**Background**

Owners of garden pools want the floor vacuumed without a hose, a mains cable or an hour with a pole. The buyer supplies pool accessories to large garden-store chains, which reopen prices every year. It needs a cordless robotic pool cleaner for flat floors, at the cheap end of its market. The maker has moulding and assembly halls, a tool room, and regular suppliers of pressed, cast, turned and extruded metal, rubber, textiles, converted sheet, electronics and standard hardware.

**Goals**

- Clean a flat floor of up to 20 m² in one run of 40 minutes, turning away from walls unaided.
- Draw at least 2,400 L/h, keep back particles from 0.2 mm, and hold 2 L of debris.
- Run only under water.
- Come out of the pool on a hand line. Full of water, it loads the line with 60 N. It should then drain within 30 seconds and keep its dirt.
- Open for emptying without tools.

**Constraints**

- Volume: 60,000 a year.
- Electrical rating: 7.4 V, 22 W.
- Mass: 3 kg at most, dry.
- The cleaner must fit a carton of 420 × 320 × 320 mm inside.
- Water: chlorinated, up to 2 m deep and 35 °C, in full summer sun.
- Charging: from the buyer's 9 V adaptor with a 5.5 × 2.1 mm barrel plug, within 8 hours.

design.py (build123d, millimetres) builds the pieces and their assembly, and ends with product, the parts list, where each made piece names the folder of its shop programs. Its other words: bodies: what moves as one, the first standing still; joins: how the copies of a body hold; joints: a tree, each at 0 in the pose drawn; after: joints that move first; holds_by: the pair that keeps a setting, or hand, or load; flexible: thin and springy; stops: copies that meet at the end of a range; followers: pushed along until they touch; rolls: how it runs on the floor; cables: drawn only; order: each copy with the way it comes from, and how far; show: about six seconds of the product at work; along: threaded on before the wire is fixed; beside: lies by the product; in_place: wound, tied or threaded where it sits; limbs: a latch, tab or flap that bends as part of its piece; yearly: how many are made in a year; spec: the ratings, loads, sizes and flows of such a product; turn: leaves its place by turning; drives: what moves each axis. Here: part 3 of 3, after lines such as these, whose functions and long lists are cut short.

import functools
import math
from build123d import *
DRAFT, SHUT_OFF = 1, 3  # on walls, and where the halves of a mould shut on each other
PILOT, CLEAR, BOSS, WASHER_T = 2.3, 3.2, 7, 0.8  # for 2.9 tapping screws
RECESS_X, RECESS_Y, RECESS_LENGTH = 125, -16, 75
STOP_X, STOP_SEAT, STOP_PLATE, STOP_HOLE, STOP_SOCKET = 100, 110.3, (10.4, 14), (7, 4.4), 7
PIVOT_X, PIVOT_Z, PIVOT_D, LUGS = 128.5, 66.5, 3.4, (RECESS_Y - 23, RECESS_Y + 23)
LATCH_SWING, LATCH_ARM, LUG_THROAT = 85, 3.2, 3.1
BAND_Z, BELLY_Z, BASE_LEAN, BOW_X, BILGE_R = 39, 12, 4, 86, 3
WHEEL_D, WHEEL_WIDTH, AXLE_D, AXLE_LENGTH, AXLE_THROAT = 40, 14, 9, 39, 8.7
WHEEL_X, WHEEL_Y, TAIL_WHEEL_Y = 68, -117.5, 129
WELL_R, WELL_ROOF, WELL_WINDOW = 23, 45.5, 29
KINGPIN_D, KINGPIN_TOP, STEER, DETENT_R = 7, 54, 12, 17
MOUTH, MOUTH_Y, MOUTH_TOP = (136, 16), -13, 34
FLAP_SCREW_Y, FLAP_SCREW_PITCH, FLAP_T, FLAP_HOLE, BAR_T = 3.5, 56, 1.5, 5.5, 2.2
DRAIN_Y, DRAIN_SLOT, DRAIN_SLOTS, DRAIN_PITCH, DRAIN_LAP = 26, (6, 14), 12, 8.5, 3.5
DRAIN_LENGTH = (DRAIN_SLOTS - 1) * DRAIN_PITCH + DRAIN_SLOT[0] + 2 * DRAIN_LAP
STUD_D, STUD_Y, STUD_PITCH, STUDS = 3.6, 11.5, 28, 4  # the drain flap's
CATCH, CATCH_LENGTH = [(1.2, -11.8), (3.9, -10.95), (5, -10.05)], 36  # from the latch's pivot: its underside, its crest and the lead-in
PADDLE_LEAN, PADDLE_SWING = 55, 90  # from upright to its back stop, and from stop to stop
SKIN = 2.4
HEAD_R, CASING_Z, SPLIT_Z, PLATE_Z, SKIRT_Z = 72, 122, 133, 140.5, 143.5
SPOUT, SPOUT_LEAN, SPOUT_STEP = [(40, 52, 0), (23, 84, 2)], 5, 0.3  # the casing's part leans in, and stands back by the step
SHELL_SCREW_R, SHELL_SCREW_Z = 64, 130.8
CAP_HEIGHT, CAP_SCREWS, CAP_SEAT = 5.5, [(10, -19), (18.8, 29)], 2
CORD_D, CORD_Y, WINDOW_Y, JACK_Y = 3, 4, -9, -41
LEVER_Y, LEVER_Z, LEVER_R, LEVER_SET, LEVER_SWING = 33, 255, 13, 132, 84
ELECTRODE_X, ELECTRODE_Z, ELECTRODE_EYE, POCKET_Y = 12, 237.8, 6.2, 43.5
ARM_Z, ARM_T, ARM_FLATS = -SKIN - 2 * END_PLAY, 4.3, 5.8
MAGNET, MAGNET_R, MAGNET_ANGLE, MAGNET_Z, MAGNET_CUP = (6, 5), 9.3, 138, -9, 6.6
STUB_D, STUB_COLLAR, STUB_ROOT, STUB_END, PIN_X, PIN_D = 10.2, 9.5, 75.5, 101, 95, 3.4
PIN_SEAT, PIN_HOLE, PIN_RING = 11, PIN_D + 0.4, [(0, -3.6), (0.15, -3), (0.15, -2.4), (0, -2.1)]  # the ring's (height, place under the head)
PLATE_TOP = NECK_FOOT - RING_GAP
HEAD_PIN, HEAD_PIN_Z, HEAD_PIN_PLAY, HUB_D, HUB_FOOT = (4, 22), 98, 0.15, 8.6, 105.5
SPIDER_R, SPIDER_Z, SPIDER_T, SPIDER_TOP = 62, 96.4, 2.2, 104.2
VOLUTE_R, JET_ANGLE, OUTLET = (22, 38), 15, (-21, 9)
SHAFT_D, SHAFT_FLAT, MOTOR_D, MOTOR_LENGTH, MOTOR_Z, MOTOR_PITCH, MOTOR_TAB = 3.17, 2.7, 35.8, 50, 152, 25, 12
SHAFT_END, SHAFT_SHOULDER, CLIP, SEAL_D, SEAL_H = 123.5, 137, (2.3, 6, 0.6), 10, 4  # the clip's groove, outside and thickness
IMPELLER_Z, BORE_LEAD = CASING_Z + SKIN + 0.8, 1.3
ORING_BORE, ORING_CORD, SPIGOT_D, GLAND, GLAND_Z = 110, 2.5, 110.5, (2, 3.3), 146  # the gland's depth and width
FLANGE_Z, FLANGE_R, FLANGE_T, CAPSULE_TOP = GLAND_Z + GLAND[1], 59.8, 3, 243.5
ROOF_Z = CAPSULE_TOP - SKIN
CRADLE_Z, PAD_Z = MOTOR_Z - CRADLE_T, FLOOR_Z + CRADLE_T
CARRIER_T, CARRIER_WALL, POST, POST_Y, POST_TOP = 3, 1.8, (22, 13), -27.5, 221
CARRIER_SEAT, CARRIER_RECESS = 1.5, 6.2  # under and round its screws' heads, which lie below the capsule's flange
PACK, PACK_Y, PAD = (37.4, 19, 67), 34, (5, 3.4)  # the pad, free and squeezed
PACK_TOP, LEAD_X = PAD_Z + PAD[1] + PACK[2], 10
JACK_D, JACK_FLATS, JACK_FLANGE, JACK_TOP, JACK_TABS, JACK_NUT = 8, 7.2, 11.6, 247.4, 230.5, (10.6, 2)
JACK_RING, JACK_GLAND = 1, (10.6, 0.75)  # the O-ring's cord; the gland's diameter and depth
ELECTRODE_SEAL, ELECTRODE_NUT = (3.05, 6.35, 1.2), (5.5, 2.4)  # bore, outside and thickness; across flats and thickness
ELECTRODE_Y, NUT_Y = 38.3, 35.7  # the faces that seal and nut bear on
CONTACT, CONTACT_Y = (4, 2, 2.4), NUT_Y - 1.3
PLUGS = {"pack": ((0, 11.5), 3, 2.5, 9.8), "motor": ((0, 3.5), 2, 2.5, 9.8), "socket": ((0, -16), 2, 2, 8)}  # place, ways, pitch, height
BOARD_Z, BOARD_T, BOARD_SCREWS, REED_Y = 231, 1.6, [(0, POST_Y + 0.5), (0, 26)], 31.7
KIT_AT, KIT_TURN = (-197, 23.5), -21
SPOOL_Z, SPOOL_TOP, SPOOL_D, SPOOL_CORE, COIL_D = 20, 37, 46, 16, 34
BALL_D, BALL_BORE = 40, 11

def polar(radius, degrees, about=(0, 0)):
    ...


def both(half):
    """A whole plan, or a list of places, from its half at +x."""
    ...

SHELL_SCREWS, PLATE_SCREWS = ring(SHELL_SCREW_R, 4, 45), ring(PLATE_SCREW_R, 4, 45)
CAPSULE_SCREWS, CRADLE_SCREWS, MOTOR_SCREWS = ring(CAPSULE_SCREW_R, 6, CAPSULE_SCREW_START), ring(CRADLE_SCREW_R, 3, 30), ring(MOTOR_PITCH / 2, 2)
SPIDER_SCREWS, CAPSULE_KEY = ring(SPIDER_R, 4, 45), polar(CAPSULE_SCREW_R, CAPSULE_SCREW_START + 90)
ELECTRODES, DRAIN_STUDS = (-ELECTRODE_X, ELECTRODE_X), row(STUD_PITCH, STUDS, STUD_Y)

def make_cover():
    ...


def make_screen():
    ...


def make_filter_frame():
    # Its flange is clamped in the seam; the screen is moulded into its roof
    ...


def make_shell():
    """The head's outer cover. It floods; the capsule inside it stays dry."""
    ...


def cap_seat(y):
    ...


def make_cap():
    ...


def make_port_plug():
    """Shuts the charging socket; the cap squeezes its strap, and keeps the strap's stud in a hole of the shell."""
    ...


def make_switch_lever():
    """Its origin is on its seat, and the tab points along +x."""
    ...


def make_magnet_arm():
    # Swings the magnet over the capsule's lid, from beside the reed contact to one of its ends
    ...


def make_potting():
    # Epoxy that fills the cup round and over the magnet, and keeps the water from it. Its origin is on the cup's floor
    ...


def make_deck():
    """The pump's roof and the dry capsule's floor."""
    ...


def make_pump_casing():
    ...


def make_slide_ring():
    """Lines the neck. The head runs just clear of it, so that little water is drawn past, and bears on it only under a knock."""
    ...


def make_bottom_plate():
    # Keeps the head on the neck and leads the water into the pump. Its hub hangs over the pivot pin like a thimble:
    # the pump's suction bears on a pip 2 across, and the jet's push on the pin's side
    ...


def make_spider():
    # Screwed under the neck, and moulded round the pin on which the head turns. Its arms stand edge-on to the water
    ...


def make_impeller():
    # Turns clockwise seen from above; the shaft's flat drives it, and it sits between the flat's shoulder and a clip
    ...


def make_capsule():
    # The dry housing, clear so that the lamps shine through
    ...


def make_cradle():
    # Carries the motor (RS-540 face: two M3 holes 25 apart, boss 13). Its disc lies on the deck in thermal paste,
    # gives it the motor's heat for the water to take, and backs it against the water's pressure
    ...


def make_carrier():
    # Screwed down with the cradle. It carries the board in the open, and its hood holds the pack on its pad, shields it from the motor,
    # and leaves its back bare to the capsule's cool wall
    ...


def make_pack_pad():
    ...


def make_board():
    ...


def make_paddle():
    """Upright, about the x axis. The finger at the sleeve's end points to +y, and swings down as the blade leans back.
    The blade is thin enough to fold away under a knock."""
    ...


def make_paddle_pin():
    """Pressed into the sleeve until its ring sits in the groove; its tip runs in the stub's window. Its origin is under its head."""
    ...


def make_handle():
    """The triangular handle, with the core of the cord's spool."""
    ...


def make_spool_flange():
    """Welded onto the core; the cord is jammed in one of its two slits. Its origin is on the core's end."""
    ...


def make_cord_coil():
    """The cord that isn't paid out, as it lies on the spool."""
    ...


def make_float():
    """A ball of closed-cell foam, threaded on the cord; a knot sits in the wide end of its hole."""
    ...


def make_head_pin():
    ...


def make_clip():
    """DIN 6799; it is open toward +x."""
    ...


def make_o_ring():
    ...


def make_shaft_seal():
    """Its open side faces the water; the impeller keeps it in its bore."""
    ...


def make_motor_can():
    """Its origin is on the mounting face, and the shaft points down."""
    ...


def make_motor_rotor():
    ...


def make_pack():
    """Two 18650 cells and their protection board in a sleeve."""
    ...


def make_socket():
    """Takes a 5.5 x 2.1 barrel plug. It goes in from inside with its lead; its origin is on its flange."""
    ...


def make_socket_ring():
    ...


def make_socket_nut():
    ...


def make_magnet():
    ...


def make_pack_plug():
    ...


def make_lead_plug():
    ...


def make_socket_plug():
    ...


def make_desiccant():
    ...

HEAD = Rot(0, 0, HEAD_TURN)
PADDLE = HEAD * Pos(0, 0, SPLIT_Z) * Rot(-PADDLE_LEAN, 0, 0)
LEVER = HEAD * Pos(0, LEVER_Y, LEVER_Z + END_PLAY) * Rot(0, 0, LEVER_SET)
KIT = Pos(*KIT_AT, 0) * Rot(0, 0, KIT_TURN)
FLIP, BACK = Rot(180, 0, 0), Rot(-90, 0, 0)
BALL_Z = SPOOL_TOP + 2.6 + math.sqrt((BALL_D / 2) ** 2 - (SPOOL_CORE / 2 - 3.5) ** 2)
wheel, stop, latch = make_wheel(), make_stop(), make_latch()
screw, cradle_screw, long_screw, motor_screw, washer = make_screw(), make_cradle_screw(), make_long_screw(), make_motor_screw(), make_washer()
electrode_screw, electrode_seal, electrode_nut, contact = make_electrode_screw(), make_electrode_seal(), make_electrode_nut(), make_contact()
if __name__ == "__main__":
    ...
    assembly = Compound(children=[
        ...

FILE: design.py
        Pos(0, TAIL_WHEEL_Y, KINGPIN_TOP + WASHER_T) * screw,  # Kingpin screw-1
        Location() * make_filter_frame(),  # Filter frame-1
        Location() * make_screen(),  # Screen-1
        Location() * make_cover(),  # Cover-1
        *[Rot(0, 0, a) * Pos(STOP_X, 0, STOP_SEAT) * stop for a in (180, 0)],  # Stop
        *[Pos(s * PIVOT_X, RECESS_Y, PIVOT_Z) * Rot(0, 0, 90 - s * 90) * latch for s in (-1, 1)],  # Latch
        Location() * make_slide_ring(),  # Slide ring-1
        Location() * make_spider(),  # Spider-1
        *[Pos(*p, SPIDER_Z) * FLIP * screw for p in SPIDER_SCREWS],  # Spider screw
        Pos(0, 0, HEAD_PIN_Z) * make_head_pin(),  # Pivot pin-1
        HEAD * make_bottom_plate(),  # Bottom plate-1
        *[HEAD * Pos(*p, PLATE_TOP - SKIN) * FLIP * screw for p in PLATE_SCREWS],  # Plate screw
        HEAD * make_pump_casing(),  # Pump casing-1
        *[HEAD * Pos(*p, SHELL_SCREW_Z) * FLIP * long_screw for p in SHELL_SCREWS],  # Casing screw
        HEAD * make_impeller(),  # Impeller-1
        HEAD * Pos(0, 0, IMPELLER_Z - CLIP[2]) * make_clip(),  # Impeller clip-1
        HEAD * make_deck(),  # Deck-1
        HEAD * Pos(0, 0, PLATE_Z) * make_shaft_seal(),  # Shaft seal-1
        HEAD * make_cradle(),  # Cradle-1
        HEAD * make_carrier(),  # Carrier-1
        *[HEAD * Pos(*p, PAD_Z + CARRIER_SEAT) * cradle_screw for p in CRADLE_SCREWS],  # Cradle screw
        HEAD * Pos(0, 0, MOTOR_Z) * make_motor_can(),  # Motor can-1
        HEAD * Pos(0, 0, MOTOR_Z) * make_motor_rotor(),  # Motor rotor-1
        *[HEAD * Pos(*p, CRADLE_Z) * FLIP * motor_screw for p in MOTOR_SCREWS],  # Motor screw
        HEAD * Pos(0, PACK_Y, PAD_Z) * make_pack_pad(),  # Pack pad-1
        HEAD * Pos(0, PACK_Y, PAD_Z + PAD[1]) * make_pack(),  # Battery pack-1
        HEAD * Pos(0, POST_Y - POST[1] / 2, PAD_Z) * Rot(90 - DRAFT, 0, 0) * Pos(0, 21, 0) * make_desiccant(),  # Desiccant bag-1
        HEAD * Pos(0, 0, GLAND_Z + GLAND[1] / 2) * make_o_ring(),  # O-ring-1
        HEAD * make_capsule(),  # Capsule-1
        *[HEAD * Pos(*p, SKIRT_Z + FLANGE_T) * screw for p in CAPSULE_SCREWS],  # Capsule screw
        HEAD * Pos(0, JACK_Y, ROOF_Z) * make_socket(),  # Charging socket-1
        HEAD * Pos(0, JACK_Y, ROOF_Z + JACK_GLAND[1] / 2) * make_socket_ring(),  # Socket ring-1
        HEAD * Pos(0, JACK_Y, CAPSULE_TOP) * make_socket_nut(),  # Socket nut-1
        *[HEAD * Pos(x, ELECTRODE_Y + ELECTRODE_SEAL[2], ELECTRODE_Z) * BACK * electrode_screw for x in ELECTRODES],  # Electrode screw
        *[HEAD * Pos(x, ELECTRODE_Y, ELECTRODE_Z) * BACK * electrode_seal for x in ELECTRODES],  # Electrode seal
        *[HEAD * Pos(x, NUT_Y - ELECTRODE_NUT[1], ELECTRODE_Z) * BACK * Rot(0, 0, 90) * electrode_nut for x in ELECTRODES],  # Electrode nut
        HEAD * Pos(0, 0, BOARD_Z) * make_board(),  # Board-1
        *[HEAD * Pos(*p, BOARD_Z + BOARD_T) * screw for p in BOARD_SCREWS],  # Board screw
        *[HEAD * Pos(x, CONTACT_Y, BOARD_Z + BOARD_T) * contact for x in ELECTRODES],  # Spring contact
        HEAD * Pos(*PLUGS["pack"][0], BOARD_Z) * make_pack_plug(),  # Pack plug-1
        HEAD * Pos(*PLUGS["motor"][0], BOARD_Z) * make_lead_plug(),  # Lead plug-1
        HEAD * Pos(*PLUGS["socket"][0], BOARD_Z) * make_socket_plug(),  # Socket plug-1
        HEAD * make_shell(),  # Shell-1
        LEVER * make_switch_lever(),  # Switch lever-1
        LEVER * make_magnet_arm(),  # Magnet arm-1
        LEVER * Pos(*polar(MAGNET_R, MAGNET_ANGLE), MAGNET_Z) * make_magnet(),  # Magnet-1
        LEVER * Pos(*polar(MAGNET_R, MAGNET_ANGLE), MAGNET_Z) * make_potting(),  # Potting-1
        LEVER * Pos(0, 0, ARM_Z - ARM_T) * FLIP * washer,  # Washer-2
        LEVER * Pos(0, 0, ARM_Z - ARM_T - WASHER_T) * FLIP * screw,  # Lever screw-1
        HEAD * make_port_plug(),  # Port plug-1
        HEAD * make_cap(),  # Cap-1
        *[HEAD * Pos(x, y, cap_seat(y)) * screw for x, y in both(CAP_SCREWS)],  # Cap screw
        PADDLE * make_paddle(),  # Paddle-1
        PADDLE * Pos(-PIN_X, PIN_SEAT, 0) * BACK * make_paddle_pin(),  # Paddle pin-1
        KIT * make_handle(),  # Handle-1
        KIT * Pos(0, 0, SPOOL_TOP) * make_spool_flange(),  # Spool flange-1
        KIT * Pos(0, 0, SPOOL_Z) * make_cord_coil(),  # Cord coil-1
        KIT * Pos(0, 0, BALL_Z) * make_float(),  # Float-1
    ])


def on_head(x, y, z):
    """A point or direction of the head, as the head stands."""
    return [round(v, 3) for v in (HEAD * Pos(x, y, z)).position]


def copies(name, count):
    return [f"{name}-{k + 1}" for k in range(count)]


def made(name, material, finish, **more):
    return {name: {"folder": name.lower().replace(" ", "_"), "material": material, "finish": finish, **more}}


def put(names, way, travel, **more):
    return {"put": names if isinstance(names, list) else [names], "from": way, "travel": travel, **more}


def loop(down, up, top, foot):
    """A lead's slack: down at one (x, y), and up again at another."""
    return ((*down, top), DOWN), ((*down, foot), DOWN), ((*up, foot), UP), ((*up, top), UP)


def lead(d, colour, plug, pin, *points):
    """A lead from a pin of one of the board's plugs, through points (place, the way that it runs there)."""
    (x, y), _, pitch, tall = PLUGS[plug]
    start = (x + pin * pitch, y, BOARD_Z - tall), DOWN
    return {"d": d, "finish": f"{colour} rubber", "through": [["head", on_head(*p), on_head(*way)] for p, way in (start, *points)]}


WHITE, GREY, ORANGE, NATURAL = "#f1f1f4 plastic", "#c3c4c0 plastic", "#f0581c plastic", "#ececea plastic"
UP, DOWN = [0, 0, 1], [0, 0, -1]
STAINLESS = {"material": "stainless steel 316", "finish": "stainless steel"}
MOTOR = "brushed DC motor RS-540, 7.4 V 20 W, 2600 rpm under load, long stainless shaft with flat and groove"
LATCHES = ("left", -1, "Latch-1"), ("right", 1, "Latch-2")
POLES = (1, "red"), (-1, "black")
BOARD_PLUGS = ["Pack plug-1", "Lead plug-1", "Socket plug-1"]
PIN_WAY = on_head(0, *polar(1, -PADDLE_LEAN))

product = {
    "name": "Cordless jet-driven pool floor cleaner",
    "yearly": 60000,
    # The outer plastics are UV-stabilised grades, and both foams are closed-cell polyethylene
    "pieces": {
        **made("Base", "ABS", WHITE),
        **made("Ballast", "mild steel S235", "zinc steel"),  # shut in, dry, under its welded lid
        **made("Ballast lid", "ABS", WHITE),
        **made("Inlet flap", "silicone", "#d9d9d6 rubber"),
        **made("Flap bar", "ABS", WHITE),
        **made("Drain flap", "silicone", "#d9d9d6 rubber"),
        **made("Wheel", "acetal (POM)", "#141414 plastic"),
        **made("Steering fork", "ABS", "#141414 plastic"),
        **made("Filter frame", "ABS", WHITE),
        **made("Cover", "ABS", GREY),
        **made("Stop", "ABS", ORANGE),
        **made("Latch", "ABS", GREY),
        **made("Slide ring", "acetal (POM)", WHITE),
        **made("Spider", "PP-GF30", "#202020 plastic"),
        **made("Bottom plate", "acetal (POM)", WHITE),
        **made("Pump casing", "ABS", ORANGE),
        **made("Impeller", "PP", "#202020 plastic"),
        **made("Deck", "ABS", WHITE),
        **made("Cradle", "aluminium A380", "aluminium"),
        **made("Carrier", "PC", "#202020 plastic"),
        **made("Pack pad", "foam", "black rubber"),
        **made("Capsule", "PC", "clear"),
        **made("Board", "FR4", "green plastic"),
        **made("Shell", "ABS", WHITE),
        **made("Switch lever", "acetal (POM)", WHITE),
        **made("Magnet arm", "ABS", WHITE),
        **made("Port plug", "silicone", "#f4501a rubber"),
        **made("Cap", "ABS", ORANGE),
        **made("Paddle", "PP", NATURAL),
        **made("Paddle pin", "PP", NATURAL),
        **made("Handle", "PP", NATURAL),
        **made("Spool flange", "PP", NATURAL),
        **made("Float", "foam", ORANGE),
        **{name + " screw": {"bought": "TAPPING 2.9x9.5", **STAINLESS} for name in ("Flap", "Kingpin", "Spider", "Plate", "Capsule", "Board", "Lever", "Cap")},
        "Cradle screw": {"bought": "TAPPING 2.9x13", **STAINLESS},
        "Casing screw": {"bought": "TAPPING 2.9x19", **STAINLESS},
        "Motor screw": {"bought": "ISO7045 M3x6", **STAINLESS},  # with a locking patch
        "Electrode screw": {"bought": "ISO7045 M3x8", **STAINLESS},
        "Electrode seal": {"bought": "bonded seal M3, 3.05 x 6.35 x 1.2, stainless ring with EPDM lip", **STAINLESS},
        "Electrode nut": {"bought": "ISO4032 M3", **STAINLESS},
        "Spring contact": {"bought": "SMD spring finger 4 x 2, 2.8 high when free, gold plated", "material": "phosphor bronze", "finish": "gold", "flexible": True},
        "Pivot pin": {"bought": f"ISO2338 {HEAD_PIN[0]}x{HEAD_PIN[1]}", **STAINLESS},
        "Impeller clip": {"bought": f"DIN6799 {CLIP[0]}", **STAINLESS},
        "Washer": {"bought": "wide washer DIN 9021 M3, A4", **STAINLESS},
        "O-ring": {"bought": f"ORING {ORING_BORE}x{ORING_CORD}", "material": "rubber NBR"},
        "Magnet": {"bought": f"MAGNET {MAGNET[0]}x{MAGNET[1]}"},
        "Potting": {"bought": "epoxy potting resin", "finish": "black plastic", "grams": 0.1},
        "Shaft seal": {"bought": "rotary shaft lip seal 3.17 x 10 x 4, NBR with stainless spring", "material": "rubber NBR", "finish": "black rubber"},
        "Motor can": {"bought": MOTOR, "material": "steel DC01", "finish": "zinc steel", "grams": 105,
                      "threads": [{"male": False, "d": 3, "pitch": 0.5, "from": [x, 0, 0], "to": [x, 0, 5]} for x in (-MOTOR_PITCH / 2, MOTOR_PITCH / 2)]},
        "Motor rotor": {"bought": MOTOR, **STAINLESS, "grams": 55},
        "Battery pack": {"bought": "lithium-ion battery pack 7.4 V 2000 mAh, two 18650 cells, with protection board and thermistor", "finish": "#2a62b8 plastic", "grams": 98},
        "Charging socket": {"bought": "sealed DC socket 5.5 x 2.1, rear mounting, IP68, 12 V 1 A", "finish": "black plastic", "grams": 3,
                            "threads": [{"male": True, "d": JACK_D, "pitch": 0.75, "from": [0, 0, JACK_TOP - ROOF_Z], "to": [0, 0, JACK_GLAND[1]]}]},
        "Socket nut": {"bought": "slotted ring nut M8 x 0.75", **STAINLESS, "threads": [{"male": False, "d": JACK_D, "pitch": 0.75, "from": [0, 0, 0], "to": [0, 0, JACK_NUT[1]]}]},
        "Socket ring": {"bought": f"ORING {JACK_D}x{JACK_RING}", "material": "rubber EPDM"},
        "Pack plug": {"bought": "JST XH connector, 3 ways, 3 A", "material": "PA6", "finish": WHITE, "grams": 0.6},
        "Lead plug": {"bought": "JST XH connector, 2 ways, 3 A", "material": "PA6", "finish": WHITE, "grams": 0.4},
        "Socket plug": {"bought": "JST PH connector, 2 ways, 2 A", "material": "PA6", "finish": WHITE, "grams": 0.3},
        "Desiccant bag": {"bought": "silica gel sachet 2 g, self-adhesive", "finish": "white plastic", "grams": 2},
        "Screen": {"bought": "woven stainless filter mesh, 180 micron", **STAINLESS, "grams": 30},
        "Drain screen": {"bought": "woven stainless filter mesh, 180 micron, strip", **STAINLESS, "grams": 1.5},
        "Cord coil": {"bought": "braided polypropylene cord, 3 mm", "material": "PP", "finish": "white plastic", "grams": 7},
    },
    "bodies": {
        "hull": ["Base-1"],
        "left wheel": ["Wheel-1"],
        "right wheel": ["Wheel-2"],
        "steering": ["Steering fork-1", "Washer-1", "Kingpin screw-1"],
        "tail wheel": ["Wheel-3"],
        "left latch": ["Latch-1"],
        "right latch": ["Latch-2"],
        "head": ["Deck-1", "Pump casing-1", "Bottom plate-1", "Shaft seal-1", "Cradle-1", "Motor can-1", "Pack pad-1", "Battery pack-1", "Desiccant bag-1", "O-ring-1", "Capsule-1",
                 "Carrier-1", "Charging socket-1", "Socket ring-1", "Socket nut-1", "Board-1", *BOARD_PLUGS, "Shell-1", "Port plug-1", "Cap-1",
                 *copies("Plate screw", 4), *copies("Casing screw", 4), *copies("Cradle screw", 3), *copies("Motor screw", 2), *copies("Capsule screw", 6), *copies("Board screw", 2), *copies("Cap screw", 4),
                 *copies("Electrode screw", 2), *copies("Electrode seal", 2), *copies("Electrode nut", 2), *copies("Spring contact", 2)],
        "impeller": ["Motor rotor-1", "Impeller-1", "Impeller clip-1"],
        "paddle": ["Paddle-1", "Paddle pin-1"],
        "switch": ["Switch lever-1", "Magnet arm-1", "Magnet-1", "Potting-1", "Washer-2", "Lever screw-1"],
    },
    "joins": [
        ["Ballast lid-1", "Base-1", "weld"],
        ["Drain screen-1", "Base-1", "glue"],
        ["Drain flap-1", "Base-1", "snap"],
        ["Spider-1", "Pivot pin-1", "overmould"],
        ["Filter frame-1", "Screen-1", "overmould"],
        *[[stop, "Cover-1", "snap"] for stop in copies("Stop", 2)],
        ["Shaft seal-1", "Deck-1", "press"],
        ["Impeller-1", "Motor rotor-1", "press"],  # only takes out the play; flat and clip hold it
        ["Pack pad-1", "Cradle-1", "glue"],
        ["Desiccant bag-1", "Carrier-1", "glue"],
        *[[name, "Board-1", "solder"] for name in copies("Spring contact", 2)],
        *[[name, "Board-1", "solder"] for name in BOARD_PLUGS],  # only the header is soldered, and its plug pulls out
        *[[name, "Magnet arm-1", "glue"] for name in ("Magnet-1", "Potting-1")],
        ["Paddle pin-1", "Paddle-1", "press"],
        ["Spool flange-1", "Handle-1", "weld"],
        ["Cord coil-1", "Handle-1", "linked"],
        ["Float-1", "Spool flange-1", "rests"],  # it is also threaded on the cord, against a knot
    ],
    "joints": [
        {"name": "left wheel", "type": "hinge", "on": "hull", "moves": "left wheel", "at": [-WHEEL_X, WHEEL_Y, WHEEL_D / 2], "axis": [1, 0, 0]},
        {"name": "right wheel", "type": "hinge", "on": "hull", "moves": "right wheel", "at": [WHEEL_X, WHEEL_Y, WHEEL_D / 2], "axis": [1, 0, 0]},
        {"name": "steering", "type": "hinge", "on": "hull", "moves": "steering", "at": [0, TAIL_WHEEL_Y, WELL_ROOF + 4], "axis": UP, "range": [-STEER, STEER], "holds_by": ["Steering fork-1", "Base-1"]},
        {"name": "tail wheel", "type": "hinge", "on": "steering", "moves": "tail wheel", "at": [0, TAIL_WHEEL_Y, WHEEL_D / 2], "axis": [1, 0, 0]},
        *[{"name": f"{side} latch", "type": "hinge", "on": "hull", "moves": f"{side} latch", "at": [s * PIVOT_X, RECESS_Y, PIVOT_Z], "axis": [0, -s, 0], "range": [0, LATCH_SWING], "holds_by": [latch, "Base-1"]}
          for side, s, latch in LATCHES],
        # In travel the leaning paddle's finger holds the head at either stop; the head turns all round only with the paddle up
        {"name": "head", "type": "hinge", "on": "hull", "moves": "head", "at": [0, 0, HEAD_PIN_Z + HEAD_PIN[1] - 7], "axis": UP, "after": {"paddle": PADDLE_LEAN}},
        {"name": "impeller", "type": "hinge", "on": "head", "moves": "impeller", "at": [0, 0, MOTOR_Z], "axis": DOWN},
        {"name": "paddle", "type": "hinge", "on": "head", "moves": "paddle", "at": on_head(-PIN_X + 8, 0, SPLIT_Z), "axis": on_head(1, 0, 0), "range": [0, PADDLE_SWING], "holds_by": "load"},
        {"name": "switch", "type": "hinge", "on": "head", "moves": "switch", "at": on_head(0, LEVER_Y, LEVER_Z - 1), "axis": DOWN, "range": [0, LEVER_SWING], "holds_by": ["Switch lever-1", "Shell-1"]},
    ],
    "stops": [
        *[{"joint": "steering", "at": a, "between": ["Steering fork-1", "Base-1"]} for a in (-STEER, STEER)],
        *[{"joint": "switch", "at": a, "between": ["Switch lever-1", "Shell-1"]} for a in (0, LEVER_SWING)],
        {"joint": "paddle", "at": 0, "between": ["Paddle pin-1", "Pump casing-1"]},
        {"joint": "paddle", "at": PADDLE_SWING, "between": ["Paddle pin-1", "Deck-1"]},
    ],
    "limbs": [
        {"name": "inlet flap", "of": "Inlet flap-1", "box": [[-MOUTH[0], -40, -1], [MOUTH[0], -6, 2]], "at": [0, FLAP_SCREW_Y - 6, MOUTH_TOP + FLAP_T / 2], "axis": [-1, 0, 0], "range": [0, 60]},
        {"name": "drain flap", "of": "Drain flap-1", "box": [[-DRAIN_LENGTH, STUD_Y + 4, -2], [DRAIN_LENGTH, DRAIN_Y + 20, 0.5]], "at": [0, STUD_Y + 4, BELLY_Z - FLAP_T / 2], "axis": [-1, 0, 0], "range": [0, 25]},
        *[{"name": f"{side} hook", "of": latch, "box": [[1, -CATCH_LENGTH / 2 - 1, -14.5], [7.4, CATCH_LENGTH / 2 + 1, -2.4]], "at": [s * (PIVOT_X + 6.5), RECESS_Y, PIVOT_Z - 2.4], "axis": [0, -s, 0], "range": [0, 5.5]}
          for side, s, latch in LATCHES],
        {"name": "steering detent", "of": "Steering fork-1", "box": [[-2.7, -22, WELL_ROOF - 2], [2.7, -6, WELL_ROOF + 1]], "at": [0, TAIL_WHEEL_Y - 6, WELL_ROOF - 0.8], "axis": [1, 0, 0], "range": [0, 5]},
        {"name": "switch detent", "of": "Switch lever-1", "box": [[-14, -4.2, -1], [-7.5, 11, 1.8]], "at": list((LEVER * Pos(-10, -4.2, 0.9)).position), "axis": on_head(*polar(1, LEVER_SET), 0), "range": [0, 5]},
    ],
    "followers": [
        *[{"joint": f"{side} hook", "between": [f"{side} hook", "Base-1"], "toward": -1} for side, *_ in LATCHES],
        {"joint": "steering detent", "between": ["steering detent", "Base-1"], "toward": -1},
        {"joint": "switch detent", "between": ["switch detent", "Shell-1"], "toward": -1},
    ],
    "drives": [{"joint": "impeller", "by": ["Motor can-1", "Motor rotor-1"], "rated": 0.046, "peak": 0.05, "speed": 2600 * 6}],
    "rolls": {"along": [0, -1, 0], "wheels": [["left wheel", "Wheel-1"], ["right wheel", "Wheel-2"], ["tail wheel", "Wheel-3"]]},
    "beside": ["Handle-1", "Spool flange-1", "Cord coil-1", "Float-1"],

    # Supply: 7.4 V from the pack, 3 A, through the board's 5 A fuse, 22 AWG; 5 V, 20 mA for the controller, from a regulator behind the reed switch and a 22 ohm inrush resistor.
    # Motor: low-side MOSFET with shunt, two 22 AWG leads; the controller ramps it up, holds its current to 3 A, and stops it if its own sensor finds the capsule hot.
    # Water electrodes: an analogue input of the controller, through their nuts and two spring contacts.
    # Charging: 9 V from the socket, 24 AWG, to a two-cell charger, which works with the lever off and lets nothing back to the socket. It gives 0.45 A, ends the charge at 8.4 V,
    # lights the red lamp meanwhile, and waits while the pack's thermistor (yellow lead) is outside 0 to 45 C.
    # The switch lever is the only stop: without its magnet the controller is dead and the MOSFET's gate is pulled down.
    "cables": [
        *[lead(1.4, colour, "pack", pin, ((LEAD_X + pin * 1.6, 11, 214 - pin), (1, 0.3, 0)), ((LEAD_X + 3 + pin * 1.6, 18, 220), (0, 0.6, 0.8)),
               ((LEAD_X + pin * 2, PACK_Y - 7, 224.5), (0, 1, 0)), ((LEAD_X + pin * 2, PACK_Y - 1.5, PACK_TOP), DOWN)) for pin, colour in ((1, "red"), (0, "black"), (-1, "yellow"))],
        *[lead(1.4, colour, "motor", s / 2, ((s * 4, -3, 212), (s * 0.4, -1, 0)), ((s * 10, -11, 214), (s, 0, 0.3)),
               ((s * MOTOR_TAB, -4.5, 215), (0, 1, 0)), ((s * MOTOR_TAB, 0, MOTOR_Z + MOTOR_LENGTH + 5), DOWN)) for s, colour in POLES],
        # The socket's lead is long enough to be plugged in with the capsule held over the board, and too short to reach the O-ring.
        *[lead(1.2, colour, "socket", s / 2, ((s * 8, -17.5, 216), (s, -0.3, -0.3)), ((s * 13.5, -25, 205), (0, -0.5, -0.8)), *loop((s * 10, -37), (s * 2, JACK_Y - 2), 192, 184),
               ((s * 2, JACK_Y, JACK_TABS), UP)) for s, colour in POLES],
        {"d": CORD_D, "finish": "white plastic", "through": [
            ["head", on_head(0, CORD_Y, 253), UP], ["head", on_head(-8, CORD_Y - 2, 264), on_head(-1, -0.4, 0)], ["head", on_head(-27, CORD_Y - 10, 256.5), on_head(-0.68, -0.1, -0.72)],
            ["hull", [KIT_AT[0] + 8, KIT_AT[1] - 3, BALL_Z + BALL_D / 2 + 9], [-0.68, 0.12, -0.72]], ["hull", [*KIT_AT, BALL_Z + 8], DOWN], ["hull", [*KIT_AT, SPOOL_TOP], DOWN]]},
    ],
    # Wheels and latches snap into their open bearings by 0.3, and are then free to turn
    "order": [
        {"put": ["Base-1"]},
        put("Ballast-1", UP, 50),
        put("Ballast lid-1", UP, 50),
        put("Drain screen-1", UP, 50),
        put("Drain flap-1", DOWN, 15),
        put("Inlet flap-1", UP, 40),
        put("Flap bar-1", UP, 40),
        put(copies("Flap screw", 3), UP, 40),
        {"group": "tail", "steps": [{"put": ["Steering fork-1"]}, put("Wheel-3", DOWN, 30)]},
        put("@tail", DOWN, 50),
        put("Washer-1", UP, 15),
        put("Kingpin screw-1", UP, 20),
        put(["Wheel-1", "Wheel-2"], DOWN, 35),
        {"group": "filter", "steps": [{"put": ["Screen-1"]}, put("Filter frame-1", UP, 40)]},
        put("@filter", UP, 20),
        {"group": "drive", "steps": [{"put": ["Cradle-1"]}, put(["Motor can-1", "Motor rotor-1"], UP, 55), put(copies("Motor screw", 2), DOWN, 35)]},
        {"group": "electronics", "steps": [{"put": ["Board-1"]}, put(copies("Spring contact", 2), UP, 10), put(BOARD_PLUGS, DOWN, 10)]},
        {"group": "socket", "steps": [{"put": ["Charging socket-1"]}, put("Socket ring-1", UP, 10)]},
        {"group": "capsule", "steps": [
            {"put": ["Capsule-1"]},
            put("@socket", DOWN, 110),
            put("Socket nut-1", UP, 10),
            put(copies("Electrode nut", 2), DOWN, 100),
            put(copies("Electrode seal", 2), on_head(0, 1, 0), 30),
            put(copies("Electrode screw", 2), on_head(0, 1, 0), 40)]},
        {"group": "arm", "steps": [{"put": ["Magnet arm-1"]}, put("Magnet-1", UP, 12), {"put": ["Potting-1"], "in_place": "poured"}]},
        {"group": "pivot", "steps": [{"put": ["Pivot pin-1"]}, put("Spider-1", DOWN, 10)]},
        {"group": "shell", "steps": [{"put": ["Shell-1"]}, put("Switch lever-1", UP, 12), put("@arm", DOWN, 115), put("Washer-2", DOWN, 115), put("Lever screw-1", DOWN, 120)]},
        {"group": "head", "steps": [
            {"put": ["Deck-1"]},
            put("Shaft seal-1", DOWN, 15),
            put("@drive", UP, 30),
            put("Impeller-1", DOWN, 20),  # while an anvil can back the shaft's other end
            put("Impeller clip-1", on_head(-1, 0, 0), 25),
            put("Pack pad-1", UP, 65),
            put("Battery pack-1", UP, 65),
            put("Carrier-1", UP, 75),
            put(copies("Cradle screw", 3), UP, 100),
            put("Desiccant bag-1", on_head(0, -1, 0), 45),
            put("@electronics", UP, 20),
            put(copies("Board screw", 2), UP, 15),
            put("O-ring-1", UP, 95),
            put("@capsule", UP, 95),
            put(copies("Capsule screw", 6), UP, 115),
            put("@shell", UP, 110),
            put("Pump casing-1", DOWN, 20),
            put(copies("Casing screw", 4), DOWN, 45),
            put("Paddle-1", on_head(-1, 0, 0), 60),
            put("Paddle pin-1", PIN_WAY, 40),
            put("Port plug-1", UP, 25),
            put("Cap-1", UP, 20),
            put(copies("Cap screw", 4), UP, 25)]},
        {"group": "top", "steps": [{"put": ["Cover-1"]}, put(copies("Stop", 2), UP, 20), put("Slide ring-1", UP, 55), put("@head", UP, 60), put("Bottom plate-1", DOWN, 70), put(copies("Plate screw", 4), DOWN, 65),
                                   put("@pivot", DOWN, 65), put(copies("Spider screw", 4), DOWN, 50)]},
        put("@top", UP, 40),
        *[{"put": [latch], "path": [[0, 0, 5], [s * 40, 0, 5]], "turn": {"at": [s * PIVOT_X, RECESS_Y, PIVOT_Z], "axis": [0, -s, 0], "angle": 40}} for _, s, latch in LATCHES],
        {"group": "kit", "steps": [{"put": ["Handle-1"]}, put("Spool flange-1", UP, 10), {"put": ["Cord coil-1"], "in_place": "wound"}, put("Float-1", UP, 10)]},
        put("@kit", [-1, 0, 0], 30),
    ],
    "show": [
        {"move": {"switch": LEVER_SWING}, "seconds": 0.4},
        {"move": {"head": 8, "impeller": 360, "inlet flap": 45}, "seconds": 0.4},
        {"move": {"roll": 160, "impeller": 1440}, "seconds": 1.4},
        {"move": {"paddle": PADDLE_LEAN, "impeller": 1980}, "seconds": 0.7},
        {"move": {"head": 170, "impeller": 3060}, "seconds": 1.5},
        {"move": {"paddle": 0, "head": 170, "impeller": 3420}, "seconds": 0.5},
        {"move": {"head": 188, "roll": 0, "impeller": 4500}, "seconds": 1.5},
    ],
    "spec": {
        "size": [367, 289, 265], "grams": 2600, "volts": 7.4, "watts": 22, "run_hours": 0.67,
        "flows": [{"of": "water", "bar": 0.03, "in": [0, MOUTH_Y, BELLY_Z + 4], "out": on_head(OUTLET[0] + 6, SPOUT[1][1] - 4, SPLIT_Z), "open": {"inlet flap": 60}, "shut": {"inlet flap": 0}}],
        "loads": [{"on": "Cap-1", "newtons": 60, "way": UP, "at": on_head(0, CORD_Y, 260)}],  # lifted by its cord, full of water
    },
}
